Kick-off: folding camera quadcopter for our online toy and gadget brand

Customers want a camera drone that goes in a jacket pocket, flies in the living room or garden, and shows live video on their phone. We sell only by post. Most returns of the last range were broken arms, chipped blades and batteries forced in backwards.

Plan for 200,000 a year. Factory cost should stay below $30, for a price of $89.

- Folded, with everything still fitted, it must go in a 155 x 105 x 60 mm box insert. Open, with its blades spread, it stays within 330 mm either way.
- Ready to fly it weighs no more than 160 g.
- It hovers for 10 minutes on a charge. With a full battery it lifts at least 1.7 times its own weight.
- The front camera looks from level to straight down, steered in flight.
- It holds its place indoors without satellites.
- It senses obstacles on all four sides. The sensing unit will get knocked, so customers must be able to change it without tools.
- The battery changes without tools and can't go in the wrong way up. It charges overnight from the 5 V micro-B USB leads we already pack.
- Customers replace blades at home with a small screwdriver.
- A hard landing puts 5 N upward on one rotor mount; nothing may break. A sideways knock shouldn't break an arm either.
- The packed product survives a 1 m drop in its mailing carton.
- Use is in dry, calm weather and indoors.

We mould, machine, assemble and pack in our own plant. Circuit boards, motors, castings, pressings, turned and headed parts, wire goods, rubber, extrusions and printed packaging come from the usual suppliers within a day's drive.

The designer's answer:

**What the box insert does to the rotors**

Ten minutes of hover and a 105 mm wide insert pull against each other. A rigid frame inside 155 x 105 mm has room for four rotors of at most 52 mm. Ideal hover power goes with one over the diameter, so 118 mm rotors need less than half the power of those. Folding arms it is.

With motors at about (±90, 79) and (±87, -78) mm, blades reaching 58.8 mm from each axis sweep 298 x 274 mm, inside the 330.

I budget 124 g, but adding up the pieces gives nearer 140 g, so I size the lift for 140 g. Each rotor then carries 0.34 N over a 0.0109 m² disc, which is 1.25 W ideal, or 5 W for four. At about 30% overall efficiency that is 17 W.

One 1,100 mAh lithium polymer cell holds 1.1 x 3.7 = 4.1 Wh, and ten minutes at 17 W takes 2.8 Wh. One cell also spares me balancing and a dearer charger.

Rigid 118 mm propellers, turned lengthwise on the folded arms, would stick out beyond nose and tail and make the folded length 193 mm. So each blade gets its own pivot, 4.8 mm from the rotor axis. Spin pulls the blades straight.

**Two arms along one flank**

Folded, the front and rear arms lie along the same side of the body. In one plane, each motor pod would sit outside the other arm's beam: 22 mm of waist, 10 of beam, 9.7 to the pod's centre and 13.2 to the edge of the folded blade. That is 55 mm a side, or 110 mm in all.

I stack them instead. The rear arms' undersides are 5 mm above the floor and the front ones' 25 mm. A rear rotor tops out at 22.9 mm, at its blade screws, which leaves 2.1 mm under the front arm and 0.6 mm under the body's front shoulder. The front pods carry legs down to the floor; the tail stands on feet under the body. The price is a folding order: rear arms first, or the front legs don't pass.

**Hinge, leads and detent**

The arms are ABS mouldings, 10 mm wide. 5 N at the motor, 69 mm from the neck, gives 345 N·mm. There the section is 10 x 5.2 mm with a lead channel 4.6 wide and 4.1 deep, with a modulus of about 27 mm³, so it sees 13 MPa. Further out the channel widens: 57 mm from the motor the modulus is down to about 19 mm³, and 287 N·mm gives 15 MPa, the most in the beam. ABS yields near 40. The hub, with its notches and holes, needs a load test.

Each hub turns on a stepped post of the lower shell, 7.6 and then 5.2 mm across. The 390 N·mm at the pivot becomes about 85 N at the upper journal. A post standing alone would see some 23 MPa at its step. I don't want that in a part that is also dropped, so a boss of the upper shell nests in the post's top and a screw from below draws the two together.

Motor leads outside a hinge get pinched. Here three 0.8 mm leads pass round the post inside the hub, in a gap of about 1.2 mm, and leave through a slot in its top. The slots are wide enough for the motor's plug, so the motors are plugged in, not soldered, at final assembly.

A locking pin would hold the arm open but pass every knock into the plastic. I use an acetal leaf that drops into one of two notches, 113° apart. The rotor's peak reaction is only 6.5 mN·m. I estimate that the leaf lets go at 100 to 180 mN·m, or 1.3 to 2.4 N at the motor, still to be tested, also with aged leaves, as acetal creeps under preload. It also keeps the arms folded in the mailing box.

**Lift**

Brushed motors are cheaper, but their brushes wear and come back as returns. I buy 1303 brushless outrunners of 4,000 rpm/V. They give 9.55/4000 = 2.4 mN·m per ampere, so 2.9 A covers the 6.5 mN·m peak with a little for friction. At 9,500 rpm the winding needs 2.4 V plus 0.9 V of resistance drop. A full cell's 4.2 V leaves 0.9 V for cell, contacts, switch and bridges, or 0.07 ohm at 12.5 A; their resistances must be added up before release.

I estimate 0.68 N a rotor there, 2.7 N in all. Full thrust draws 12.5 A; the cell allows 16.5 A and the battery plug 15 A. Diagonal rotors turn alike, so there are two hands of blade. The blades are nylon, which bends where ABS would chip. Each hangs on a slotted shoulder screw that a customer can undo. Liquid thread locker would need a fresh drop with every spare, and a customer who leaves it out may have a blade fly off in the living room. So the screw's thread carries a dry nylon patch, and a new screw is packed with every spare blade.

**Camera, sensing and battery**

A servo on the tilt axis would put 15 mm of servo beside a 15.4 mm camera pod, in a nose 31 mm wide, before any walls. So a bought 2 g servo sits above and behind, and works the pod through a parallel link with 5.5 mm cranks. A torsion spring takes up the play of gears and pins. It asks at most 2.5 mN·m and the pod's weight about 0.1, against 6 rated. A second camera looks down through the belly to hold position.

For obstacles I could fit four emitters and four receivers. Cost decides for one receiver: the emitters flash in turn, and a cone in a round window on top sends echoes from all sides down to it. All this sits in a turret on two snap hooks, with a four-pin plug between two unequal walls that key it.

The battery slides in from the tail. Its upper edges are cut off at 45° and the bay's corners are filled to match, so it enters one way up only. A thumb paddle under it releases the catch. Its charger feeds 0.25 A: 1,100/250 is 4.4 hours plus the slow finish. That is a night's charge, and a small linear charger sheds only about 0.3 W.

**Moulds and the order of building**

At 200,000 a year every plastic piece is injection moulded, with 1.0 to 1.2 mm main walls and draft. The cost aim pushes me to straight-pull moulds, so hinge posts, camera bearings and leaf seats all open upward. Only the battery tray needs a slide, for its paddle. Left and right arms share a cover, which saves two moulds; the four arms themselves all differ.

The seam runs at 32 mm in front and steps down to 12 mm behind, so that all four arms drop onto their posts from above.

1. Motors, leads and covers go onto the arms.
2. The belly camera, video module, camera pod, bridge, servo and headlamps go into the lower shell.
3. Arms and leaves follow, then the battery tunnel and the main board, and the plugs of motors, lamps, servo and video module go in while the top is open.
4. The upper shell closes with eight screws from below, four of them through the pivots.
5. Blades, turret and battery come last.

For service, blades, turret and battery come off from outside. An arm means opening the shell, but its motor unplugs.

**Check against the brief**

- Folded size: met, 138 x 95 x 54 mm against 155 x 105 x 60, over the blades and the turret's window.
- Open size: met, 298 x 274 mm.
- Mass: met, 124 g budgeted and about 140 g by adding up the pieces, against 160 g; to be weighed.
- Hover: met on paper, using 70% of the cell, or 77% should the 1.7 W of video and electronics come on top; to be flown.
- Lift: 2.7 N against 1.4 N at 140 g is 1.9 to 2 times, met by estimate if the windings get their 3.3 V. At half charge I expect about 1.7.
- Camera tilt: met, 0 to 90° down.
- Live video, holding place and obstacle sensing: to be tested.
- Turret without tools: met in layout; the hooks should let go near 9 N, to be tested.
- Battery: tool-free and one way up, met. Tail first, its paddle stops it short of the contacts. Overnight charge, met at about 5 hours.
- Blades: met in layout, with one slotted screw for each. At 9,500 rpm a 0.64 g blade, its weight centred 27 mm from the rotor axis, pulls at its screw with 17 N. At a friction of 0.25 that turns the screw with at most 17 x 0.25 x 1.5 = 6 N·mm. Driven home with 50 N·mm, the screw clamps with about 125 N and takes 50 - 125 x 0.4/π = 34 N·mm to undo; the patch is there against shaking. Its grip in the bell's short thread must still be tested at full speed before release.
- 5 N landing: to be tested, for the hub and the post; the beam itself sees 15 MPa, which is safe. A hard crash will still break an arm.
- Side knock and 1 m carton drop: to be tested. The leaf gives only toward the fold; a knock the other way goes into the arm's stop, and the stress there is yet to be worked out.
- Dry use: met. The motors are open for cooling and have no seals, so sand will wear them.
- Cost: not costed, so $30 isn't shown; parts, moulding and assembly must be priced before moulds are ordered. One cell, one receiver, shared covers and straight-pull moulds serve it; four arm moulds work against it.

Two margins are thin. A folded rear rotor has only 0.6 mm under the front shoulder, and the hub's 0.2 mm of end play, over 8.3 mm of bearing, lets the motor rise about 1.8 mm, so the two can touch. The hinge must fit closer or the shoulder sit higher before release. And the motor plugs are rated 2.5 A and carry about 2.4 A at full thrust. That suits bursts, not long climbs; how warm the plugs get at full thrust is still to be measured.

design.py (build123d, millimetres) builds the pieces and their assembly, and ends with product, the parts list, where each made piece names the folder of its shop programs. Its other words: bodies: what moves as one, the first standing still; joins: how the copies of a body hold; joints: a tree, each at 0 in the pose drawn; after: joints that move first; flexible: thin and springy; stops: copies that meet at the end of a range; loops: pins that close a linkage; springs: their two ends; cables: drawn only; order: each copy with the way it comes from, and how far; show: about six seconds of the product at work; comes_out: pulls right out; bends: pressed aside as the other moves; limbs: a latch, tab or flap that bends as part of its piece; yearly: how many are made in a year; spec: the ratings, loads, sizes and flows of such a product; turn: leaves its place by turning; drives: what moves each axis; tools: tool points with their payload; balances: it walks, flies, swims or balances. Part 1 of 3:

FILE: design.py
"""Folding camera quadcopter with brushless rotors and an infrared obstacle turret. The nose points to +y."""
import functools
import math

from build123d import *

# An outline is a list of corners (x, y, blend); a box is (x0, x1, y0, y1); a span is (from, to).

# Moulding and fastening
WALL = 1.1
THIN = 1.0  # inner mouldings and covers
RIB = 1.2  # free-standing ribs and tabs
DRAFT = 0.75
PLAY = 0.1  # a side, between mouldings that run or nest
TOUCH = 0.05  # at stops and round trapped parts
BOSS_D, PILOT_D, CLEAR_D, WELL_D, PILOT_DEEP = 3.6, 1.3, 1.9, 3.7, 5.6  # for 1.7 tapping screws
SMALL_BOSS_D, SMALL_PILOT_D, SMALL_CLEAR_D, SMALL_WELL_D, SMALL_WELL_DEEP = 3.2, 1.1, 1.6, 3.1, 1.2  # for 1.4 tapping screws

# Heights above the floor
BELLY, REAR_ARM_Z, FRONT_ARM_Z = 3.5, 5, 25
ARM_SLOT, ARM_LIFT = 7, 0.4  # seam above, and floor below, an arm's underside
REAR_SEAM, FRONT_SEAM = REAR_ARM_Z + ARM_SLOT, FRONT_ARM_Z + ARM_SLOT
FLOOR, LEDGE = REAR_ARM_Z - ARM_LIFT, FRONT_ARM_Z - ARM_LIFT  # inner floors of the belly and of the front shoulders
CHIN = LEDGE - WALL
SEAM_STEP = (-21.5, -20.5)  # y of the foot and of the top of the step in the seam
PLATEAU, DECK, DECK_T = 36.6, 40, 1.2

# Axes
FRONT_PIVOT, REAR_PIVOT = (23.5, 38), (23, -38.5)
FRONT_REACH, REAR_REACH = 78, 75.5  # pivot to rotor
ARM_ANGLE = 31
FOLD = 113
TILT_AT, SERVO_AT, CRANK, TILT = (65, 13.5), (50, 29.8), 5.5, 90  # (y, z) of both axes
ROTOR_POSE = {"front left": (53, -9, 4), "front right": (145, -7, -9), "rear left": (135, 0, -3), "rear right": (41, 6, 2)}

# Upper shell: a spine with sloping flanks, which swells into the rear shoulders
WAIST = 22.2
FLANK_FOOT, FLANK_TOP = 33, 41
SPINE_FRONT = [(15.6, 65, 0), (19.2, 47, 2), (WAIST, 12.5, 2)]
SPINE_FRONT_TOP = [(7.5, 63.5, 0), (14.7, 45.5, 2), (14.4, 12.5, 2)]
HAUNCH = [(31.4, -29.8, 4), (28.2, -52.4, 5.5), (18.9, -54.6, 1), (0, -57.6, 15)]
SPINE_TAIL = [  # height, y where the waist ends, outline from there to the tail
    (REAR_SEAM, -22, HAUNCH),
    (20, -22.1, [(31.2, -29.9, 4), (28, -52.2, 5.5), (18.7, -54.3, 1), (0, -56.3, 15)]),
    (21.8, -23.3, [(30, -30.3, 3.5), (27, -51.2, 5), (18.2, -53.2, 1), (0, -55.4, 15)]),
    (23.6, -23.5, [(22.2, -33.5, 3.5), (18.2, -44.5, 3.5), (17.6, -52.2, 1.5), (0, -54.5, 14)]),
    (27, -22.5, [(20.7, -33, 3.5), (16.6, -43.5, 3.5), (16.4, -50.8, 2), (0, -52.9, 13)]),
    (FLANK_FOOT, -20, [(19.6, -30.5, 3.5), (15.1, -43, 3), (14.4, -48.7, 2), (0, -50.2, 11)]),
]
SPINE_TAIL_TOP = [(14.3, -20, 0.5), (14.1, -27, 3), (11.8, -41.5, 2), (10.8, -45.5, 1.5), (0, -46.3, 8)]
CROWN = [(70, 36.2), (52, DECK), (40, DECK), (-26.3, DECK), (-58, 34)]  # (y, z) along the deck
SHOULDER = [(11.3, 81.5, 5), (20.3, 74.6, 5), (26.8, 66, 2), (28.7, 61, 2), (29.3, 46, 6), (28.6, 27.5, 1), (19, 5.7, 0)]
SHOULDER_TOP = [(11, 73.8, 1), (14.3, 70.5, 1), (25.5, 65.8, 0.6), (26.3, 59, 1), (26.8, 46, 6), (26.7, 27.3, 1), (16, 5.5, 0)]
SHOULDER_BULGE = (0.34, 0.58)  # share of the run and of the rise at the middle of its rounded edge
PANEL_FOOT = [(14, 78.2, 1), (17, 70.5, 1), (16.5, 63.8, 1), (11.6, 61.2, 0.5)]
PANEL_TOP = [(11.7, 74.3, 0.8), (12.6, 71.5, 1), (12.4, 64.6, 1), (10.6, 62.7, 0.5)]
PANEL_Z, PANEL_FALL = (FLANK_FOOT, 38.2), 0.1
VENTS, VENT, VENT_PITCH, VENT_Y = 10, (1.35, 1), 2, 62.1  # slots: long, wide
VENT_ROOM, VENT_ROOM_TOP = (-10.6, 10.6, 61, 65.5), 36.5  # joins the room under the panel to the spine's
GILLS = [  # floor height, outline on the floor, outline above the deck
    (33.4, [(23, -14.5), (20.1, -18), (20.2, -21.9), (23, -23.5)], [(23, -9), (15.4, -13), (15.3, -18.8), (23, -23.8)]),
    (32.4, [(22.4, -24.4), (19.1, -25.6), (18.6, -28.5), (22.4, -31.5)], [(22.4, -24.1), (15.4, -22.5), (14.9, -25.3), (22.4, -31.8)]),
]
RECESS_Y = (-26.4, -38.8)
RECESS = [(7.2, -0.5), (5.8, -2.4)]  # (x, depth under the deck) along its side
TROUGH = [(12.9, 1), (7.2, -1.3)]  # the shallow trough that it lies in, which runs on past the rings to the tail
TAIL_BLEND, TAIL_DROOP = (-44.5, -52), 4  # the deck rounds over into the tail: from y, to y, and by how much
TAIL_RIBS, TAIL_RIB_W, TAIL_RIB_H, TAIL_RIB_PITCH, TAIL_RIB_TAPER = 5, 1.9, 0.9, 2.2, 30
TAIL_RIB_END, TAIL_RIB_SHORT = -38, 1.5  # the two outer ribs end sooner
RING_AT, RING_D, RING_TOP, RING_GROOVE, RING_GROOVE_DEEP = (8, -41), 9.2, 39.2, (6, 7.9), 0.8
RING_DRAFT = 8
KEY_Y, KEY_D, KEY_NECK, KEY_ROOT, KEY_SLOT = 5, 7.7, 3.8, -2, 0.5
KEY_MARK_D, KEY_MARK_W, KEY_MARK_GAP, KEY_MARK_DEEP, KEY_MARK_TAPER = 5.2, 0.6, 2.6, 0.25, 45
KEY_STEM_D, SWITCH_Y, KEY_GAP, KEY_RIB = 2, 7.4, 0.25, (3, 1.6)  # the stem stands at the tip, clear of the switch; its rib: from y, deep
SEAM_TABS_Y, SEAM_TAB, SEAM_TAB_DOWN = (-14, 6.5), (19.3, 20.8), 1.4  # locate the shells on each other
STEP_FLANGE_X = 19.8
SERVO_KEEPER, SERVO_LOCK_Y, SERVO_LOCK_DOWN = (-7, 1, 53.4, 54.6), (51.5, 56.5), 2  # ribs over the servo and behind it
LEAF_KEEPER = (-7.8, -5.6, 4.9, 6.1)  # about a front pivot

# Lower shell
TUB = [  # height, outline from the cheeks to the end of the waist, inset of the rear shoulders
    (BELLY, [(14.3, 70.5, 2), (14.5, 22, 3), (18.4, 13, 3), (18.4, -22.8, 0.5)], 1.2),
    (5.5, [(15.5, 72, 2.5), (15.7, 22.5, 3), (19.8, 13.5, 3), (19.8, -22.4, 0.5)], 0.1),
    (REAR_SEAM, [(15.7, 72.5, 2.5), (15.9, 22.6, 3), (20.4, 13.6, 3), (20.4, -22.3, 0.5)], 0),
    (FRONT_SEAM + 1, [(16.3, 74, 2.5), (16.5, 23, 3), (22.3, 14, 3), (22.3, -22.3, 0.5)], -0.3),
]
TRAY = [(CHIN, 1.2), (26, 0.1), (FRONT_SEAM + 1, 0)]  # height, and inset from the shoulder's outline
BAY = (-10.4, 10.4, 54, 76.5)  # the camera's bay
LINK_SLOT, SPRING_SLOT, BAY_SLOT_Z = (7.6, 9.6, 51.5, 54.6), (-10.4, -9.2, 51.5, 54.6), 15  # in the bay's rear wall
FOOT_X, FOOT_W, FEET = 11.5, 1.8, [(44, 9), (-47.5, 12)]  # y and length of each pair
BELLY_RIBS, BELLY_RIB_PITCH, BELLY_RIB_Y, BELLY_RIB_H = 9, 3, (-29, 22), 0.6
BELLY_VENTS, BELLY_VENT, BELLY_VENT_PITCH, BELLY_VENT_Y = 5, (1.2, 9), 3, 45
LATCH_NOTCH, LATCH_LUG, LATCH_LUG_TOP = (-10.8, 10.8, -60, -31.3), (7.4, FOOT_X, -52.7, -49.9), 1.9  # the lugs are toes of the rear feet
GUIDE_RIB_Y, GUIDE_RIB_TOP = (-18, -3, 11), 9.5  # cross ribs that guide the battery
BOARD_REST, BOARD_DOWEL, BOARD_DOWEL_D = (12.4, 15.2), (13.2, 33.2), 1.5  # carry and locate the main board beside the turret's socket
BULKHEAD, CONTACT_Z, BUTTRESS, BUTTRESS_TOP = (-9.5, 9.5, 19.4, 20.6), 7, (5, 6.2, 20, 23.5), 14
FRONT_SCREW, REAR_SCREW, BRIDGE_SCREW, TUNNEL_SCREW = (23.3, 54), (21.2, -49.4), (20.3, 63), (9.5, 21.8)
FRONT_SCREW_SEAT, FRONT_WELL_TOP, BOSS_NEST = 28.6, 30.6, 0.6
WELL_WEB, WELL_WEB_ANGLE = (0, 5, -2, 2), -77  # ties a rear screw's well to the tail wall
FLOW_CAMERA_Y, FLOW_CAMERA, FLOW_LENS = 33, (8, 3.4), (5, 1)  # downward camera: side and height, lens across and long
WIFI, WIFI_Z, WIFI_T, WIFI_SCREWS = (-12, 12, 24, 50), 11, 0.8, [(-9, 27), (9, 47)]
WIFI_CAN, WIFI_CAN_H, WIFI_PLUG_H = (-5, 7, 26, 36), 1.8, 1.6
WIFI_PLUGS = [(1.5, 7.5, 38.5, 41.5), (-9, -5, 41, 45), (-4, 0, 43, 47)]  # to the main board, front camera and downward camera

# Fold hinge and detent
HUB_D, THRUST_D, LEAD_IN = 11.6, 9.4, 0.3
JOURNAL_D, JOURNAL_H, POST_D, POST_H = 7.6, 1.6, 5.2, 6.8  # the stepped post that an arm turns on; heights are from the arm's underside
PIVOT_BOSS_D, PIVOT_NEST, PIVOT_PILOT_TOP = 4.4, (3.2, 0.8), {1: 10.5, -1: 16.5}  # the upper shell's boss and its nest in the post; front and rear
HUB_TOP = POST_H - PLAY - TOUCH
HUB_GAP = [(0, 2.9), (2.4, 2.9), (5.2, 1.6), (8.6, 1.6)]  # (along, half width): lets the leads in, to pass round the post
HUB_SLOT, HUB_SLOT_Z = [(1, 1.8), (3.9, 1.8), (4.5, 0.9)], 2.6  # (out, half width): lets them up, beside the post
FORK_X, FORK_GAP, FORK_H = {1: 17.9, -1: 13.4}, 2.8, {1: 2.4, -1: 4}  # pegs that keep an arm's leads away from its pivot and the seam
NOTCH_DEEP, NOTCH_FLANK = 0.7, 50
LEAF_L, LEAF_T, LEAF_END_T, LEAF_H, LEAF_SPAN, LEAF_PRELOAD = 24, 1.3, 0.9, 7.2, 22, 0.4  # part of the preload takes up the hub's play on its post
LEAF_LEAD_IN = 1.4
LEAF_X = -HUB_D / 2 - PLAY  # the middle of its face toward the hub, from the pivot
LEAF_POCKET = (LEAF_X - LEAF_T, LEAF_X - LEAF_T + LEAF_END_T + 2 * PLAY, -LEAF_L / 2 - PLAY, LEAF_L / 2 + PLAY)
SLOT_MOUTH = [(-2, 8), (-4.7, 8.5), (LEAF_POCKET[1], 10)]
STOP_FROM, STOP_TO, FOLDED_STOP_FROM = 4, 16, 11  # along the arm
FRONT_SLOT_REACH, REAR_SLOT_REACH = 30, 17

# Arms
ARM_W, ARM_OFFSET, NECK_H = 10, 0.6, 5.2  # the beam runs beside its pivot, so that it folds along the waist
ARM_SECTION = [(-5, 0), (5, 0), (4.9, 4.6), (1.9, 6.8), (-4, 5.7), (-4.9, 4.6)]
CHANNEL_SECTION = [(-3.9, 0), (3.9, 0), (3.8, 4), (1.7, 5.6), (-3.8, 4.5)]
NECK_CHANNEL = [(7.4, 2.3), (14, 2.3), (20.6, 3.8)]  # (along, half width): it narrows where the bending is greatest
RAMP = ((14.5, 5), (18.2, -5), (19.5, 1.9))  # (along, across) of the ramp's two feet and of its tip
ROOT_BLEND = [(1.2, -5.5, 0), (5.2, -4.35, 3.5), (9.5, -4.1, 0), (9.5, -2, 0), (1.2, -2, 0)]  # web between the hub and the inner side
FRONT_ROOT_BLEND = [(0.8, -5.4, 0), (2.9, -6.1, 0.8), (5.4, -4.45, 2.6), (10.5, -4.2, 0), (10.5, -2, 0), (0.8, -2, 0)]  # it sweeps out into the shoulder
POD_D, POD_H, POD_BORE, POD_RIM = 19.4, 8.6, 17, 0.4
POD_FLOOR = (2.8, 3.9)
COLLAR_D = 27  # foot of the cone that blends the beam into the pod
SHAFT_CLEAR_D, LEAD_SLOT_FROM, LEAD_SLOT_W, LEAD_SLOT_H = 4.4, 5.5, 4.6, 5.4  # the slot passes the motor's plug
LEG_ANGLE, LEG_W, LEG_OUT, LEG_KNEE, LEG_TOP = 27, 9.4, 12.7, 2, 7.6
LEG_ROOT = [(8.8, 1.8), (10.4, 1.8), (10.4, 4.6), (12.4, 4.6)]  # half of its T section
LEG_FOOT = [(9.8, 0.8), (10.8, 0.8), (10.8, 2.2), (12.1, 2.2)]
COVER_FROM, COVER_SCREW, COVER_PILOT_TOP = NECK_CHANNEL[0][0] + 2 * PLAY, (25, 0), 5.6

# Motor: a 1303 outrunner; its coils show through the bell's windows
MOTOR_H, BELL_D, BELL_T, BELL_SKIRT, BELL_EDGE = 10, 16.4, 2, 7.2, 0.4
BELL_WINDOW = [(2.4, 0, 1.0), (6.2, -3.1, 0.9), (7.1, 0, 1.8), (6.2, 3.1, 0.9)]
BELL_HUB_D, SHAFT_DIMPLE = 3.4, (2.2, 0.3)
BELL_BOSS, THREAD_MOUTH = (3.2, 2.4), 0.4  # under each tapped hole, and the plain start of its thread
BASE_D, BASE_T, BASE_TUBE_D, BASE_TUBE_H, BASE_WINDOW = 14, 2, 5.2, 6.9, (6.6, 4)
MOTOR_PCD, MOTOR_SCREW_D, MOTOR_SCREW_CLEAR = 11, 1.6, 1.8  # four M1.6
SHAFT_D, SHAFT_END, CLIP = 1.5, -1.1, (1.1, 2.8, 0.3)  # clip: groove, outside, thickness
BEARING_D, BEARING_W = 4, 2  # 681X
TEETH, STATOR_D, YOKE_D, TOOTH_W, SHOE, STACK = 9, 13, 6.8, 1.2, (0.5, 3.4), (3, 6)
COIL_R, COIL_W, COIL_Z = (3.7, 5.8), 2.5, (2.3, 6.7)  # the coils end 0.9 under the tips of the blade screws
POLES, MAGNET_W, MAGNET_GAP, MAGNET_Z, FLUX_RING_T, FLUX_RING_FROM = 12, 2.9, 0.2, (2.8, 6.2), 0.6, 2.6

# Blades
BLADE_PIVOT, BLADE_HUB_D, BLADE_HUB_H = 4.8, 6.4, 2.6
BLADE_SWING = (-126.5, 128.5)  # from straight, until a clockwise blade meets the hub of its twin
BLADE = [  # along, y of the leading and of the trailing edge
    (1.8, -2.2, 2.2, 1.3, 1.3, 1.9), (4, -3.4, 3.1, 1.7, 1.0, 1.7), (6.5, -4.6, 4.2, 2.2, 0.7, 1.4), (9.5, -5.4, 5.5, 2.8, 0.4, 1.2),
    (13.5, -5.8, 6.9, 3.2, -0.3, 1.1), (18, -5.9, 7.9, 3.3, -1.0, 1.0), (22.5, -5.8, 8.3, 3.2, -1.1, 0.95), (27, -5.6, 8.4, 3.1, -0.9, 0.9),
    (32, -5.3, 8.1, 3.0, -0.5, 0.9), (37.5, -4.8, 7.4, 2.9, 0.1, 0.85), (43, -4.2, 6.2, 2.8, 0.6, 0.8), (48, -3.4, 4.6, 2.7, 1.2, 0.8),
    (52, -2.8, 3.2, 2.6, 1.5, 0.75), (54, -2.3, 2.2, 2.5, 1.7, 0.75),
]
BLADE_LAND, BLADE_CAMBER, BLADE_SHARES = 0.45, 0.05, (0, 0.12, 0.35, 0.65, 0.88, 1)
SCREW_HEAD, SCREW_SLOT = (4.6, 1.2), (0.5, 0.5)
SCREW_SHOULDER_D, SCREW_THREAD = 3, (2, 2.4)  # M2
SCREW_SHOULDER_H = BLADE_HUB_H + 2 * PLAY

# Turret, about the middle of its underside
TURRET_Y, TURRET_W, TURRET_L, TURRET_CORNER = 31, 24, 30, 4.2
TURRET_H, TURRET_SEAM, TURRET_EDGE, LOBE_RISE = 12, 6.5, 0.4, 3.6
LOBE = [(9, -6.6, 0), (13.6, -5, 1.6), (15.1, -2.4, 1.2), (15.1, 2.4, 1.2), (13.6, 5, 1.6), (9, 6.6, 0)]
BARREL_D, BARREL_OUT = 5, 16.2
LED_D, LED_FLANGE, LED_L, LED_PITCH, LED_LEG, LED_HOLE = 3, (3.8, 1), 5.2, 2.54, 0.5, 0.9  # a 3 mm LED
EMITTER_SEAT, EMITTER_LEGS = 11.7, 8.8
WINDOW_D, WINDOW_CONE_D = 5.4, 3.6
WINDOW_H, LIGHT_PIPE = 2, (4, 3.6)  # above the roof; across and long, down to the receiver
BAFFLE = (8.6, 5.8)  # inside, round the receiver
TURRET_SCREWS = [(7.6, 9.2), (-7.6, -9.2)]
TURRET_BOARD, TURRET_BOARD_CORNER, TURRET_BOARD_Z, SMALL_BOARD_T = (20.8, 22.6), 1.5, 2.2, 0.8
PLUG_Y, PLUG_PITCH, PLUG_PINS, PLUG_PIN, PLUG_REACH, PLUG_HOLE, SOCKET_H = -5, 2.54, 4, 0.64, 6, 1.0, 8.5  # 2.54 pin header
SOCKET_L, SOCKET_MOUTH = 10.7, (1.6, 0.5)  # each pin's funnel: wide, deep
SPIGOT = [(3.1, 3.1), (3.1, 1.9), (7.5, 1.9), (7.5, -1.9), (4.6, -1.9), (4.6, -3.1)]  # about the plug; its unequal walls key it
SPIGOT_H, SPIGOT_PLAY, COLLAR_H = 6, 0.2, 2.9  # the walls meet the deck before the pins meet the socket
HOOK = [(0, 6.4, 7.4), (7.6, 6.6, 7.6), (8.1, 6.6, 8.3), (8.3, 6.6, 8.3), (9.5, 6.6, 7.5)]  # (depth, inner x, outer x)
HOOK_W, HOOK_WINDOW, HOOK_POST = 2.6, 9, 7.7  # x out to which the floor is open over a barb; depth of the post that it catches under

# Main board and battery tunnel
BOARD = [(14.9, 35), (14.9, 24.2), (19.3, 17.5), (19.3, 5.9), (20.2, 5), (20.2, -11.6), (19.3, -12.5), (19.3, -26), (17.5, -30)]
BOARD_Z, BOARD_T = 29, 1.0
BOARD_SCREWS = [(4, -26.5), (13, -3.3)]
MOTOR_JACK_X, MOTOR_JACK_Y, MOTOR_JACK_PITCH = 17, {1: 2, -1: -8.6}, 1.2  # Molex Pico-EZmate sockets, front and rear
MOTOR_JACK, MOTOR_JACK_H, MOTOR_JACK_FLOOR = (-2.7, 2.7, -2, 2.5), 1.55, 0.4
MOTOR_PLUG = [(2.1, 2), (2.1, -0.8), (1.5, -1.4)]  # its two cut corners key it
AERIAL_PAD, LEAD_PAD_D = (0, -21), 0.7
POWER_PAD, POWER_PAD_D = (2.4, 20), 1.6
JACKS = {"lamps": (-8, 2), "servo": (-1.3, 3), "video": (6.5, 4)}  # x and pins of the JST SH sockets at the front edge
JACK_Y = BOARD[0][1] - 0.8  # their mouths
JACK_DEEP, JACK_H, JACK_EARS, JACK_GRIP, JACK_PLUG = 4.3, 2.9, 2, 0.01, (3, 1.9, 2)  # plug: length inside, height, length outside
SWITCH, SWITCH_BUTTON, SWITCH_TRAVEL = (5.2, 0.9), (2, 1.5), 0.25
TUNNEL_Y, TUNNEL_ROOF, TUNNEL_TONGUE, TUNNEL_NOTCH = (-51.5, 14), 17, (-12.4, 12.4, 9.5, 24.4), (-5.1, 5.1, 13.5, 25)
TUNNEL_FLANGE, TUNNEL_WING = (17.4, -26), 23.4  # x and front end of the flange over a rear leaf; x of the wing's tip
TUNNEL_WINDOWS = [(-10, 10, -47, -32), (-10, 10, -21, 9)]

# Battery module
PACK = [(14.1, 18.2, 1), (14.1, -55, 1), (0, -56.9, 11)]
PACK_Z, PACK_SEAM, PACK_LEAN, PACK_GAP = (FLOOR + PLAY, 16.85), 10.7, 0.8, 0.3
PACK_KEY, BAY_KEY = 2.2, 2.4  # the pack's upper edges are cut off and the bay's are filled, so that it enters one way up only
CELL, CELL_T, CELL_BOARD, TAPE, TAPE_T = (-12.5, 12.5, -42.5, 7.5), 8.5, (4, 3.6), (-10, 10, -37, 2), 0.5  # an 852550 cell
PARTITION_Y = -43.6  # between the cell and the charger
LATCH, LATCH_ROOT = (-7, 7, -54, -33.5), 1.8  # a thumb paddle under the floor, and the block that it springs from
LATCH_UNDER, LATCH_TOP, LATCH_PAD, LATCH_PRESS = 1.75, (2.95, 3.25), 0.2, 4.6  # heights; its top at the tip and at the root; degrees
LATCH_EAR, LATCH_EAR_X = [(-49.7, 1), (-48.5, 1), (-45.2, 2.3)], 9.7  # (y, z) under an ear: its catch, land and ramp
LATCH_LIP, LATCH_GRIPS, LATCH_GRIP_PITCH, LATCH_GRIP_H = 1.2, 4, 2.4, 0.5  # the lip that the thumb pulls on, and the ribs before it
PACK_PINS, PACK_PIN_D, PACK_PIN_H = [(10, 14.1), (10, -49.5)], 1.4, 2.6
CHARGER, CHARGER_Z = [(12.6, -45.4), (12.6, -53.5), (5, -54.6)], 8.7
CELL_PAD, CHARGE_LAMP, PINHOLE = (7, -47), (6.2, -52.2), 1.2
USB, USB_FRONT = (7.5, 5, 2.5), -55.3  # USB micro-B: wide, deep, high
PACK_SOCKET, PACK_SOCKET_NOSE = (8, 4, 5.4), (6.4, 3.8)  # wide, deep, high; its nose wide and high
CONTACT, CONTACT_BLADE, CONTACT_PITCH, CONTACT_NECK, CONTACT_POST = (9.2, 3.6), (0.6, 4, 2.4), 3, (7, 2.4), (1.4, 2.2)

# Camera, tilt drive and lamps
POD_BOX, POD_ROUND, BEZEL = (15.4, 14, 7.5), 3, (8.8, 9.3)  # wide, high, half of its length; bezel across and out to
LENS_D, LENS_OUT, LENS_HOLDER, SENSOR_BOARD, SENSOR_Y, SENSOR_PLUG = 6.6, 8.8, 8, (11, 10.4), (1.4, 2.2), (4, 2.1, 3)
TRUNNION_D, TRUNNION_OUT, TRUNNION_SHOULDER, TRUNNION_BORE, CRANK_PIN_D = 3.2, 11.9, (4.4, 10.3), 1.3, 2.4
CRANK_LUG, HOLDER_RIB_AT, HOLDER_RIB_L = (1, 1.9), 2.6, 2.9  # the bayonet lug: wide, out to; the ribs round the lens holder
LINK_X, LINK_T, LINK_W, LINK_EYE, LINK_END, LINK_PIN = 7.95, 1.3, 2.2, 5.9, 4.6, (2, 2.4)
SPRING_WIRE, SPRING_R, SPRING_PITCH, SPRING_COILS, SPRING_WOUND = 0.3, 2.55, 0.34, 5, 180  # whole coils; degrees of preload with the camera level
SPRING_X, SPRING_LEGS, SPRING_PEG = -9.95, (12.6, 5.8), (2, 9.3)  # legs to the shell and to the pod; the pod's peg: across, out to
SERVO_X, SERVO_Y, SERVO_T, SERVO_EARS, SERVO_EAR_X, SERVO_COLLAR = (-11.3, 3.7), (-4, 12), 8.2, 3, (-0.3, 0.7), (7.6, 5.2)
SERVO_SLIDE = 2.6  # along its rails, onto the link's pin
HORN_X, HORN_HUB_D, HORN_TIP_D, SPLINE_D = (5.4, 7.7), 5, 4.2, 3
SERVO_PAD, SERVO_PAD_T, SERVO_PAD_SQUEEZE = (-8, 2, 51.5, 56.5), 1.5, 0.5
BRIDGE = [(-12.8, 42.5), (2.5, 42.5), (2.5, 55), (13, 55), (16, 60), (23, 60.5), (22.6, 66), (12, 74), (11, 77)]
CRADLE_H, BRIDGE_BOSS_TOP, BRIDGE_SEAT = 4, 31.8, CHIN + 1.5
LAMP_Z, LAMP_X, LAMP_FACE, LAMP_FLANGE, LAMP_TUBE_L, LAMP_LEGS = 29.1, 3.4, (13, 4.4), (16, 5.7), 4.4, 2.5
LAMP_INSIDE, LAMP_POST = -1.5, (6.6, 7.8, 77.4, 78.6)
NOSE = SHOULDER[0][1]

# Leads
MOTOR_WIRE, POWER_WIRE, SIGNAL_WIRE, CAMERA_WIRE = 0.8, 1.6, 0.6, 0.8
FAR = 60  # reach of cutters that run right through


def lean(height, draft=DRAFT):
    return abs(height) * math.tan(math.radians(draft))


def polar(length, angle, across=0):
    """The point that far along the angle, and across to its left."""
    a = math.radians(angle)
    return (length * math.cos(a) - across * math.sin(a), length * math.sin(a) + across * math.cos(a))


def flipped(points, x=1, y=1):
    return [(x * p[0], y * p[1], *p[2:]) for p in points]


def both(half):
    """A whole outline from its right half."""
    return [*half, *flipped([p for p in half[::-1] if p[0]], -1)]


def pair(*points):
    return [(side * x, y) for x, y in points for side in (1, -1)]


def along_x(half):
    """A whole outline from its half on the +y side."""
    return [*half, *flipped(half[::-1], 1, -1)]


def corners(box, x=0, y=0):
    return [(x + box[0], y + box[2]), (x + box[1], y + box[2]), (x + box[1], y + box[3]), (x + box[0], y + box[3])]


def grown(box, by):
    return (box[0] - by, box[1] + by, box[2] - by, box[3] + by)


def centred(width, length, x=0, y=0):
    return (x - width / 2, x + width / 2, y - length / 2, y + length / 2)


def outline(points, z=0, inset=0, plane=Plane.XY):
    """The sketch through the corners, z above the plane, drawn in by inset, each corner blended."""
    spots, count = [Vector(p[0], p[1]) for p in points], len(points)
    turn = math.copysign(1, sum(spots[k - 1].cross(spots[k]).Z for k in range(count)))
    inward = [Vector(0, 0, turn).cross(spots[k] - spots[k - 1]).normalized() for k in range(count)]
    spots = [p + (a + b) * (inset / (1 + a.dot(b))) for p, a, b in zip(spots, inward, inward[1:] + inward[:1])]
    blends = [p[2] if len(p) > 2 else 0 for p in points]
    sides = []
    for k in range(count):
        run = spots[k] - spots[k - 1]
        step = run.normalized() * min(1, 0.9 * run.length / (blends[k - 1] + blends[k] or 1))
        sides.append((spots[k - 1] + step * blends[k - 1], spots[k] - step * blends[k]))
    edges = []
    for k, (start, end) in enumerate(sides):
        edges.append(Edge.make_line(start, end))
        if blends[k]:
            edges.append(Edge.make_bezier(end, spots[k], sides[(k + 1) % count][0]))
    return plane.offset(z) * Face(Wire(edges))


def prism(points, root, tip, mode=Mode.ADD, draft=DRAFT, plane=Plane.XY):
    """A drafted rib or pocket: it has this outline at its tip and grows toward its root."""
    return loft([outline(points, tip, 0, plane), outline(points, root, -lean(root - tip, draft), plane)], ruled=True, mode=mode)


def slab(points, start, end, mode=Mode.ADD, plane=Plane.XY):
    return extrude(outline(points, start, 0, plane), end - start, dir=plane.z_dir, mode=mode)


def posts(places, d, root, tip, mode=Mode.ADD, draft=DRAFT, plane=Plane.XY):
    """Round bosses or holes, d across at the tip and growing toward the root."""
    way = plane.z_dir * math.copysign(1, tip - root)
    with Locations(*[Plane(plane.from_local_coords((x, y, root)), z_dir=way).location for x, y in places]):
        foot = (Align.CENTER, Align.CENTER, Align.MIN)
        if draft:
            Cone(d / 2 + lean(root - tip, draft), d / 2, abs(tip - root), align=foot, mode=mode)
        else:
            Cylinder(d / 2, abs(tip - root), align=foot, mode=mode)


def pins(places, d, start, end, mode=Mode.ADD, plane=Plane.XY):
    posts(places, d, start, end, mode, 0, plane)


def holes(places, d, start, end, plane=Plane.XY):
    pins(places, d, start, end, Mode.SUBTRACT, plane)


def dowels(places, d, root, tip, mode=Mode.ADD, plane=Plane.XY):
    """Pins with a lead-in at the tip."""
    neck = tip - math.copysign(LEAD_IN, tip - root)
    pins(places, d, root, neck, mode, plane)
    posts(places, d - 2 * LEAD_IN, neck, tip, mode, 45, plane)


def countersinks(places, d, face, way, plane=Plane.XY):
    """Lead-ins at the mouths of holes that run that way (1 or -1) from the face."""
    posts(places, d - 2 * LEAD_IN, face, face + way * 2 * LEAD_IN, Mode.SUBTRACT, 45, plane)


CENTRE = [(0, 0)]
ALONG_Y = Plane((0, 0, 0), x_dir=(-1, 0, 0), z_dir=(0, 1, 0))  # sketches as seen from the nose
HINGES = [(side, ahead, *pivot, z) for side in (1, -1) for ahead, pivot, z in ((1, FRONT_PIVOT, FRONT_ARM_Z), (-1, REAR_PIVOT, REAR_ARM_Z))]
PACK_BAY = PACK[0][0] + PACK_GAP


def at_hinge(points, hinge):
    """An outline about the front right pivot, carried to this hinge."""
    side, ahead, x, y, _ = hinge
    return [(side * (x + p[0]), y + ahead * p[1]) for p in points]


def below_seam(mode=Mode.ADD):
    step = [(SEAM_STEP[1], FRONT_SEAM), (SEAM_STEP[0], REAR_SEAM)]
    slab([(2 * FAR, FRONT_SEAM), *step, (-2 * FAR, REAR_SEAM), (-2 * FAR, -FAR), (2 * FAR, -FAR)], -FAR, FAR, mode, Plane.YZ)


def deck_at(y):
    """Height of the sloping tail deck."""
    (y0, z0), (y1, z1) = CROWN[-2:]
    return z0 + (z1 - z0) * (y - y0) / (y1 - y0) - TAIL_DROOP * max(0, (y - TAIL_BLEND[0]) / (TAIL_BLEND[1] - TAIL_BLEND[0])) ** 2


def deck_section(side, y, wall):
    """Across a hollow in the tail deck, from the line of its side."""
    return outline(both([(side[0][0], deck_at(y) + 3), *[(x, deck_at(y) + depth) for x, depth in side]]), y, -wall, ALONG_Y)


@functools.cache
def upper_skin(wall=0):
    """The upper shell as a solid, or the room that lies a wall inside it."""
    drop = 0.85 * wall
    with BuildPart() as skin:
        # Spine, flanks and rear shoulders
        rings = []
        for z, waist_end, tail in SPINE_TAIL:
            out = lean(FLANK_FOOT - z)
            front = [(x + out, y + out, blend) for x, y, blend in SPINE_FRONT]
            rings.append(outline(both([*front, (WAIST + out, waist_end, 0.5), *tail]), z - drop, wall))
        loft([*rings, outline(both(SPINE_FRONT_TOP + SPINE_TAIL_TOP), FLANK_TOP - drop, wall)], ruled=True)
        # The deck droops to the nose and slopes to the tail
        with BuildSketch(Plane.YZ):
            with BuildLine():
                start, end = TAIL_BLEND
                tail = [(start, deck_at(start)), ((start + end) / 2, (deck_at(start) + deck_at(end) + TAIL_DROOP) / 2), (end, deck_at(end))]
                crown = [(y, z - wall * DECK_T / WALL) for y, z in CROWN[:-1] + tail]
                Bezier(*crown[:3])
                Polyline(*crown[2:5])
                Bezier(*crown[4:])
                Polyline(crown[-1], (end, FAR), (crown[0][0], FAR), crown[0])
            make_face()
        extrude(amount=FAR, both=True, mode=Mode.SUBTRACT)
        # Gills in the flanks
        for floor, low, high in GILLS:
            for side in (1, -1):
                loft([outline(flipped(low, side), floor - wall, -wall), outline(flipped(high, side), FLANK_TOP, -wall)], ruled=True, mode=Mode.SUBTRACT)
        # Front shoulders with their rounded edge, and the nose panel
        run, rise = SHOULDER_BULGE
        bulge = [tuple(a + (b - a) * run for a, b in zip(low, high)) for low, high in zip(SHOULDER, SHOULDER_TOP)]
        foot = FRONT_SEAM - 0.2
        loft([outline(both(SHOULDER), foot - wall / 2, wall), outline(both(bulge), foot + (PLATEAU - foot) * rise - drop, wall), outline(both(SHOULDER_TOP), PLATEAU - wall, 0.6 * wall)])
        middle = (PANEL_TOP[0][1] + PANEL_TOP[-1][1]) / 2
        top = Plane((0, 0, PANEL_Z[1] + PANEL_FALL * middle), x_dir=(1, 0, 0), z_dir=(0, PANEL_FALL, 1))
        on_top = [(x, y * math.hypot(1, PANEL_FALL), blend) for x, y, blend in PANEL_TOP]
        loft([outline(both(PANEL_FOOT), PANEL_Z[0] - drop, wall), outline(both(on_top), -wall, wall, top)], ruled=True)
        if wall:
            prism(corners(VENT_ROOM), FLANK_FOOT, VENT_ROOM_TOP)
        # Trough and recess in the tail deck, and the two rings behind the recess
        loft([deck_section(TROUGH, y, wall) for y in (RECESS_Y[0] + wall, start)], ruled=True, mode=Mode.SUBTRACT)
        loft([deck_section(TROUGH, y, wall) for y in (start, (start + end) / 2, end)], mode=Mode.SUBTRACT)
        loft([deck_section(RECESS, y, wall) for y in (RECESS_Y[0] + wall, RECESS_Y[1] - wall)], ruled=True, mode=Mode.SUBTRACT)
        posts(pair(RING_AT), RING_D - 2 * wall, FLANK_FOOT + 1 - 2 * wall, RING_TOP - wall - RING_GROOVE_DEEP * bool(wall), draft=RING_DRAFT)
    return skin.part


def spigot_outline(y=0):
    return both([(x, y + PLUG_Y + across) for x, across in SPIGOT])


def bay_section(half, foot, top=TUNNEL_ROOF, key=BAY_KEY):
    """The battery's bay as seen along it, with its keyed upper corners."""
    return both([(half + lean(top - key - foot), foot), (half, top - key), (half - key, top)])


def battery_mouth(mode=Mode.ADD):
    slab(bay_section(PACK_BAY, REAR_SEAM - 1), -FAR - 5, TUNNEL_Y[0], mode, ALONG_Y)


@functools.cache
def make_upper_shell():
    roof = DECK - WALL / 2
    with BuildPart() as fittings:  # all that hangs from the roof
        for hinge in HINGES:
            side, ahead, x, y, z = hinge
            # A boss that nests in the pivot's post, with ribs that keep the hub down and tie it to the shoulder
            seat, top, reach = z + POST_H, z + 4 * NECK_H, JOURNAL_D / 2 - 2 * PLAY
            posts([(side * x, y)], PIVOT_BOSS_D, top, seat)
            dowels([(side * x, y)], PIVOT_NEST[0] - 2 * TOUCH, seat, seat - PIVOT_NEST[1] + PLAY)
            prism(at_hinge(corners((-RIB / 2, RIB / 2, -reach, reach)), hinge), top, seat)
            prism(at_hinge(corners((0, reach, -RIB / 2, RIB / 2)), hinge), top, seat)
            prism(at_hinge(corners((0, JOURNAL_D + 1, -RIB / 2, RIB / 2)), hinge), top, z + ARM_SLOT + PLAY)
            if ahead > 0:
                prism(at_hinge(corners(LEAF_KEEPER), hinge), roof, FRONT_SEAM)
        posts(pair(FRONT_SCREW), BOSS_D, roof, FRONT_WELL_TOP - BOSS_NEST)
        posts(pair(REAR_SCREW), BOSS_D, roof, REAR_SEAM + THIN)
        prism(corners(SERVO_KEEPER), roof, SERVO_AT[1] + SERVO_T / 2 + SERVO_PAD_T - SERVO_PAD_SQUEEZE)
        lock, foot = SERVO_X[0] - PLAY, SERVO_AT[1] + SERVO_T / 2 - SERVO_LOCK_DOWN
        loft([outline(corners((lock - RIB - lean(z - foot), lock - back, SERVO_LOCK_Y[0] - lean(z - foot), SERVO_LOCK_Y[1] + lean(z - foot))), z) for z, back in ((foot, 2 * LEAD_IN), (foot + THIN, 0), (roof, -lean(roof - foot)))], ruled=True)
        extrude(outline(spigot_outline(TURRET_Y), DECK - COLLAR_H, -RIB - SPIGOT_PLAY), COLLAR_H, dir=(0, 0, 1))
        for side in (1, -1):
            # The post that the turret's hook catches under
            prism(flipped(corners(centred(RIB, HOOK_W + RIB, HOOK[1][2] + SPIGOT_PLAY + RIB / 2, TURRET_Y + PLUG_Y)), side), roof, DECK - HOOK_POST, draft=0.55)
            # The flange that closes the step in the seam
            foot = flipped(corners((STEP_FLANGE_X, WAIST + 2, SEAM_STEP[0] - RIB, SEAM_STEP[0] + 1)), side)
            prism(foot, roof, REAR_SEAM)
        below = [(SEAM_STEP[1], FRONT_SEAM), (SEAM_STEP[0], REAR_SEAM), (SEAM_STEP[0], 0), (SEAM_TABS_Y[0], 0), (SEAM_TABS_Y[0], DECK), (SEAM_STEP[1] + lean(DECK - FRONT_SEAM), DECK)]
        slab(below, -FAR, FAR, Mode.SUBTRACT, Plane.YZ)
        for side in (1, -1):
            for y in SEAM_TABS_Y:
                prism(flipped(corners((*SEAM_TAB, y - RIB / 2, y + RIB / 2)), side), roof, FRONT_SEAM - SEAM_TAB_DOWN)
                prism(flipped(corners((SEAM_TAB[0] + THIN / 2, WAIST, y - RIB / 2, y + RIB / 2)), side), roof, FRONT_SEAM)
    with BuildPart() as bounds:
        add(upper_skin(WALL / 2))
        below_seam()
    with BuildPart() as shell:
        add(upper_skin())
        add(upper_skin(WALL), mode=Mode.SUBTRACT)
        below_seam(Mode.SUBTRACT)
        add(fittings.part & bounds.part)
        # Ribs in the tail recess, grooves in the rings, vents behind the nose panel
        (y0, y1), floor = (RECESS_Y[0] + 0.5, TAIL_RIB_END), RECESS[-1][1]
        slope = Plane((0, y0, deck_at(y0) + floor), x_dir=(1, 0, 0), z_dir=(0, deck_at(y1) - deck_at(y0), y0 - y1))
        with BuildSketch(slope.offset(-PLAY)):
            for k in range(TAIL_RIBS):
                x, length = (k - (TAIL_RIBS - 1) / 2) * TAIL_RIB_PITCH, y0 - y1 - TAIL_RIB_W / 2 - TAIL_RIB_SHORT * (k in (0, TAIL_RIBS - 1))
                with Locations((x, -length)):
                    Rectangle(TAIL_RIB_W, length, align=(Align.CENTER, Align.MIN))
                    Circle(TAIL_RIB_W / 2)
        extrude(amount=TAIL_RIB_H + PLAY, taper=TAIL_RIB_TAPER)
        for x, y in pair(RING_AT):
            with BuildSketch(Plane((x, y, RING_TOP), x_dir=(1, 0, 0), z_dir=(0, -1, 0))):
                inner, outer = RING_GROOVE[0] / 2, RING_GROOVE[1] / 2
                Polygon((inner, 0), (inner + 0.3, -RING_GROOVE_DEEP), (outer - 0.5, -RING_GROOVE_DEEP), (outer, 0), align=None)
            revolve(axis=Axis((x, y, 0), (0, 0, 1)), mode=Mode.SUBTRACT)
        with BuildSketch(Plane.XY.offset(FLANK_TOP)):
            with Locations((0, VENT_Y)):
                with GridLocations(VENT_PITCH, 0, VENTS, 1):
                    SlotOverall(*VENT)
        extrude(amount=FLANK_FOOT + 2 - FLANK_TOP, mode=Mode.SUBTRACT)
        # Power key: a tab cut free on three sides, with a stem down to the switch
        with BuildSketch(Plane.XY.offset(DECK)):
            for more, mode in ((KEY_SLOT, Mode.ADD), (0, Mode.SUBTRACT)):
                with Locations((0, KEY_Y)):
                    Circle(KEY_D / 2 + more, mode=mode)
                    Rectangle(KEY_NECK + 2 * more, KEY_Y - KEY_ROOT, align=(Align.CENTER, Align.MAX), mode=mode)
        extrude(amount=-2 * WALL, mode=Mode.SUBTRACT)
        with BuildSketch(Plane.XY.offset(DECK)):
            with Locations((0, KEY_Y)):
                Circle(KEY_MARK_D / 2)
                Circle(KEY_MARK_D / 2 - KEY_MARK_W, mode=Mode.SUBTRACT)
                Rectangle(KEY_MARK_GAP, KEY_MARK_D, align=(Align.CENTER, Align.MAX), mode=Mode.SUBTRACT)
                Rectangle(KEY_MARK_W, KEY_MARK_D / 2 + KEY_MARK_W / 2, align=(Align.CENTER, Align.MAX))
        extrude(amount=-KEY_MARK_DEEP, taper=KEY_MARK_TAPER, mode=Mode.SUBTRACT)
        posts([(0, SWITCH_Y)], KEY_STEM_D, roof, BOARD_Z + BOARD_T + SWITCH_BUTTON[1] + KEY_GAP)
        prism(corners((-RIB / 2, RIB / 2, KEY_RIB[0], SWITCH_Y)), roof, DECK - DECK_T - KEY_RIB[1])
        # Turret socket, battery mouth and screw pilots
        extrude(outline(spigot_outline(TURRET_Y), DECK - COLLAR_H, -SPIGOT_PLAY), COLLAR_H, dir=(0, 0, 1), mode=Mode.SUBTRACT)
        loft([outline(spigot_outline(TURRET_Y), DECK - deep, deep - LEAD_IN - SPIGOT_PLAY) for deep in (LEAD_IN, 0)], ruled=True, mode=Mode.SUBTRACT)
        battery_mouth(Mode.SUBTRACT)
        for side, ahead, x, y, z in HINGES:
            posts([(side * x, y)], PILOT_D - 2 * lean(PIVOT_PILOT_TOP[ahead] - POST_H - THIN, 0.55), z, z + PIVOT_PILOT_TOP[ahead], Mode.SUBTRACT, 0.55)
        holes(pair(FRONT_SCREW), PILOT_D, FRONT_SCREW_SEAT, PLATEAU - WALL - PLAY)
        holes(pair(REAR_SCREW), PILOT_D, REAR_SEAM, REAR_SEAM + THIN + PILOT_DEEP)
    return shell.part


def arm_slot(hinge):
    """Where an arm sweeps: its two stops, and the way to the detent leaf."""
    reach = FRONT_SLOT_REACH if hinge[1] > 0 else REAR_SLOT_REACH
    outer, inner, folded = ARM_OFFSET + ARM_W / 2 + TOUCH, ARM_OFFSET - ARM_W / 2 - TOUCH, ARM_ANGLE - FOLD
    back, end, span = LEAF_X - LEAF_T - 2 * THIN, polar(reach, folded, inner), LEAF_SPAN / 2
    leaf = [*SLOT_MOUTH, (LEAF_POCKET[1] - 2 * PLAY, span), (back, span), (back, -span), (-4, -span)]
    return at_hinge([polar(STOP_TO, ARM_ANGLE, outer), polar(STOP_FROM, ARM_ANGLE, outer), *leaf, polar(FOLDED_STOP_FROM, folded, inner), end, (STOP_TO, end[1])], hinge)


def slot_walls(hinge):
    """The walls round an arm's slot, with the seats for the ends of its leaf."""
    reach = FRONT_SLOT_REACH if hinge[1] > 0 else REAR_SLOT_REACH
    outer, inner, folded = ARM_OFFSET + ARM_W / 2 + WALL + PLAY, ARM_OFFSET - ARM_W / 2 - WALL - 2 * PLAY, ARM_ANGLE - FOLD
    back, seat, end = LEAF_POCKET[0] - THIN, LEAF_POCKET[3] + RIB, polar(reach + WALL, folded, inner)
    leaf = [(SLOT_MOUTH[1][0] + LEAD_IN, SLOT_MOUTH[2][1]), (LEAF_POCKET[1] + RIB + 2 * THIN * (hinge[1] < 0), seat), (back, seat), (back, -seat)]
    return at_hinge([polar(STOP_TO, ARM_ANGLE, outer), polar(STOP_FROM, ARM_ANGLE, outer + 0.5), *leaf, polar(seat - 0.5, folded, inner), end, (STOP_TO, end[1])], hinge)


def camera_bay(wall):
    prism(corners(grown(BAY, wall * RIB / WALL)), 0, LEDGE + WALL, Mode.SUBTRACT, 0.6)


@functools.cache
def lower_skin(wall=0):
    """The lower shell as a solid, or the room that lies a wall inside it."""
    with BuildPart() as skin:
        rings = []
        for k, (z, front, inset) in enumerate(TUB):
            rear = [(x - inset * (x > 0), y + inset * (y < REAR_PIVOT[1]), blend) for x, y, blend in HAUNCH]
            rings.append(outline(both(front + rear), z + wall * (1, 0.5, 0, 1)[k], wall))
        loft(rings, ruled=True)
        if wall:
            camera_bay(wall)
        loft([outline(both(SHOULDER), z + wall * (1, 0.5, 1)[k], inset + wall) for k, (z, inset) in enumerate(TRAY)], ruled=True)
        if not wall:
            camera_bay(0)
    return skin.part


def lower_notches(mode):
    """All that is cut into the lower shell from its seam."""
    for hinge in HINGES:
        floor = hinge[4] - ARM_LIFT
        prism(arm_slot(hinge), floor + ARM_SLOT + 2, floor, mode)
    prism(corners((-PACK_BAY, PACK_BAY, -FAR - 5, TUNNEL_Y[0])), REAR_SEAM + 1, FLOOR, mode)
    for slot in (LINK_SLOT, SPRING_SLOT):
        prism(corners(slot), LEDGE + 2, BAY_SLOT_Z, mode)
    y, z = TILT_AT
    for side in (1, -1):
        with BuildPart() as slot:
            with BuildSketch(Plane.YZ.offset(side * (BAY[1] - 0.5))):
                with Locations((y, z)):
                    Circle(TRUNNION_D / 2 + PLAY)
                    Polygon(*both([(TRUNNION_D / 2 + PLAY + out, up) for out, up in ((0, 0), (2 * PLAY, LEDGE - THIN - z), (3 * THIN / 2, LEDGE + THIN - z))]), align=None)
            extrude(amount=side * (WALL + 1.2))
        add(slot.part, mode=mode)
    prism(corners(centred(LAMP_FACE[0] + 2 * PLAY, 3 * WALL, y=NOSE)), FRONT_SEAM + 1, FRONT_SEAM - LAMP_FACE[1] - 2 * PLAY, mode)


def latch_notch(mode):
    """Lets the battery's paddle through the belly, down to the lugs that it catches on."""
    prism(corners(LATCH_NOTCH), FLOOR + 1, LATCH_LUG_TOP, mode)


def pivots(z):
    """The two pivots at that height."""
    return [(side * x, y) for side, _, x, y, level in HINGES if level == z]

@functools.cache
def make_lower_shell():
    with BuildPart() as room:
        add(lower_skin(WALL))
        for hinge in HINGES:
            prism(slot_walls(hinge), hinge[4] - ARM_LIFT - 0.5, hinge[4] + ARM_SLOT + 3 * (hinge[1] > 0), Mode.SUBTRACT)
        # Wells for the shell screws, and ribs that carry the board and guide the battery
        posts(pair(FRONT_SCREW), WELL_D + 2 * WALL, CHIN, FRONT_WELL_TOP, Mode.SUBTRACT)
        posts(pair(BRIDGE_SCREW), WELL_D + 2 * WALL, CHIN, BRIDGE_SEAT + WALL, Mode.SUBTRACT)
        posts(pair(REAR_SCREW), WELL_D + 2 * WALL, BELLY, REAR_SEAM + 1, Mode.SUBTRACT)
        web = [Vector(REAR_SCREW) + polar(along, WELL_WEB_ANGLE, across) for along, across in corners(WELL_WEB)]
        for side in (1, -1):
            prism([(side * p.X, p.Y) for p in web], BELLY, REAR_SEAM + 1, Mode.SUBTRACT)
            prism(flipped(corners((*BOARD_REST, BOARD_DOWEL[1] - BOARD_DOWEL_D / 2 - TOUCH, BOARD_DOWEL[1] + BOARD_DOWEL_D / 2 + TOUCH)), side), BELLY, BOARD_Z, Mode.SUBTRACT, 0.55)
            for y in GUIDE_RIB_Y:
                prism(flipped(corners((PACK_BAY + PLAY, WAIST, y - RIB / 2, y + RIB / 2)), side), BELLY, GUIDE_RIB_TOP, Mode.SUBTRACT)
    with BuildPart() as shell:
        add(lower_skin())
        add(room.part, mode=Mode.SUBTRACT)
        below_seam(Mode.INTERSECT)
        lower_notches(Mode.SUBTRACT)
        # Pivot posts on their thrust pads, pockets for the leaves, and forks for the front arms' leads
        for hinge in HINGES:
            side, ahead, x, y, z = hinge
            floor = z - ARM_LIFT
            with BuildSketch(Plane((side * x, y, z), x_dir=(0, 1, 0), z_dir=(1, 0, 0))):
                pad, pin, post, nest = THRUST_D / 2, JOURNAL_D / 2, POST_D / 2, PIVOT_NEST[0] / 2
                foot = [(0, -ARM_LIFT), (pad, -ARM_LIFT), (pad, -TOUCH), (pin + lean(JOURNAL_H), -TOUCH), (pin, JOURNAL_H - LEAD_IN), (pin - LEAD_IN, JOURNAL_H), (post + lean(POST_H - JOURNAL_H), JOURNAL_H)]
                Polygon(*foot, (post, POST_H - LEAD_IN), (post - LEAD_IN, POST_H), (nest, POST_H), (nest, POST_H - PIVOT_NEST[1]), (0, POST_H - PIVOT_NEST[1]), align=None)
            revolve(axis=Axis((side * x, y, 0), (0, 0, 1)))
            prism(at_hinge(corners(LEAF_POCKET), hinge), z + ARM_SLOT + 1, floor, Mode.SUBTRACT, 0.5)
            for way in (1, -1) * (ahead > 0):
                slab(corners(centred(RIB, WALL, side * (FORK_X[1] + way * (FORK_GAP + RIB) / 2), y - LEAF_POCKET[3] - RIB + WALL / 2)), FRONT_SEAM, FRONT_SEAM + FORK_H[1])
        dowels(pair(BOARD_DOWEL), BOARD_DOWEL_D, BOARD_Z, BOARD_Z + BOARD_T + 2 * LEAD_IN)
        # Bulkhead for the battery contacts, bosses, and the downward camera's pocket
        prism(corners(BULKHEAD), FLOOR, TUNNEL_ROOF)
        prism(corners(centred(CONTACT[0] - 2 * THIN + 2 * PLAY, 3 * THIN, y=sum(BULKHEAD[2:]) / 2)), TUNNEL_ROOF + 1, CONTACT_Z, Mode.SUBTRACT)
        posts(pair(TUNNEL_SCREW), BOSS_D, FLOOR, TUNNEL_ROOF)
        holes(pair(TUNNEL_SCREW), PILOT_D, TUNNEL_ROOF, TUNNEL_ROOF - PILOT_DEEP)
        posts(WIFI_SCREWS, SMALL_BOSS_D, FLOOR, WIFI_Z)
        holes(WIFI_SCREWS, SMALL_PILOT_D, WIFI_Z, WIFI_Z - PILOT_DEEP)
        with BuildSketch(Plane.XY.offset(FLOOR)):
            with Locations((0, FLOW_CAMERA_Y)):
                Rectangle(FLOW_CAMERA[0] + 2 * (RIB + PLAY), FLOW_CAMERA[0] + 2 * (RIB + PLAY))
                Rectangle(FLOW_CAMERA[0] + 2 * PLAY, FLOW_CAMERA[0] + 2 * PLAY, mode=Mode.SUBTRACT)
        extrude(amount=FLOW_CAMERA[1] / 2)
        for side in (1, -1):
            prism(flipped(corners(LAMP_POST), side), LEDGE, LAMP_Z)
            prism(flipped(corners(BUTTRESS), side), FLOOR, BUTTRESS_TOP)
        # Ribbed belly, feet, vents and windows
        with BuildSketch(Plane.XY.offset(BELLY)):
            with Locations((0, sum(BELLY_RIB_Y) / 2)):
                with GridLocations(BELLY_RIB_PITCH, 0, BELLY_RIBS, 1):
                    SlotOverall(BELLY_RIB_Y[1] - BELLY_RIB_Y[0], RIB, rotation=90)
        extrude(amount=-BELLY_RIB_H)
        with BuildSketch(Plane.XY):
            for y, length in FEET:
                with Locations(*pair((FOOT_X, y))):
                    SlotOverall(length, FOOT_W, rotation=90)
        extrude(amount=BELLY, taper=-3)
        for side in (1, -1):
            slab(flipped(corners(LATCH_LUG), side), 0, LATCH_LUG_TOP)
        latch_notch(Mode.SUBTRACT)
        with BuildSketch(Plane.XY.offset(BELLY)):
            with Locations((0, BELLY_VENT_Y)):
                with GridLocations(BELLY_VENT_PITCH, 0, BELLY_VENTS, 1):
                    SlotOverall(BELLY_VENT[1], BELLY_VENT[0], rotation=90)
            with Locations((0, FLOW_CAMERA_Y)):
                Circle(FLOW_LENS[0] / 2 + PLAY)
        extrude(amount=WALL, mode=Mode.SUBTRACT)
        # Screw holes from below
        posts(pair(FRONT_SCREW), WELL_D, CHIN - 1, FRONT_SCREW_SEAT, Mode.SUBTRACT)
        posts(pair(BRIDGE_SCREW), WELL_D, CHIN - 1, BRIDGE_SEAT, Mode.SUBTRACT)
        holes(pair(FRONT_SCREW), BOSS_D + 2 * PLAY, FRONT_WELL_TOP - BOSS_NEST, FRONT_WELL_TOP)
        posts(pair(REAR_SCREW), WELL_D, BELLY - 1, REAR_SEAM - WALL, Mode.SUBTRACT)
        holes(pair(FRONT_SCREW, BRIDGE_SCREW), CLEAR_D, CHIN, FRONT_WELL_TOP)
        holes(pair(REAR_SCREW), CLEAR_D, BELLY, REAR_SEAM)
        for z in (FRONT_ARM_Z, REAR_ARM_Z):
            holes(pivots(z), WELL_D, z - ARM_LIFT - WALL, z)
            posts(pivots(z), CLEAR_D, z + POST_H, z, Mode.SUBTRACT)
    return shell.part


def across_arm(points, hand):
    """A section of the beam, moved beside the pivot."""
    return [(hand * (ARM_OFFSET + y), z) for y, z in points]


def motor_screws(reach, hand, *angles):
    return [(reach + polar(MOTOR_PCD / 2, a)[0], hand * ARM_OFFSET + polar(MOTOR_PCD / 2, a)[1]) for a in angles]


def lead_slot(reach, mode):
    """Takes the motor's leads through the pod's floor and wall."""
    prism(corners((reach - POD_D / 2 - 1, reach - LEAD_SLOT_FROM, ARM_OFFSET - LEAD_SLOT_W / 2, ARM_OFFSET + LEAD_SLOT_W / 2)), 0, LEAD_SLOT_H, mode)


def notch_angles():
    """Where the leaf's nose meets a hub, open and folded."""
    return (180 - ARM_ANGLE, 180 - ARM_ANGLE + FOLD)


HUB_SLOT_ANGLE = sum(notch_angles()) / 2


def hub_slot(mode):
    """Takes the leads up through the hub, midway between its notches; with the bore it passes their plug."""
    prism([polar(out, HUB_SLOT_ANGLE, across) for out, across in along_x(HUB_SLOT)], POD_H, HUB_SLOT_Z, mode)


def vee(deep):
    """Half the width of a detent notch or nose of that depth."""
    return deep / math.tan(math.radians(NOTCH_FLANK))
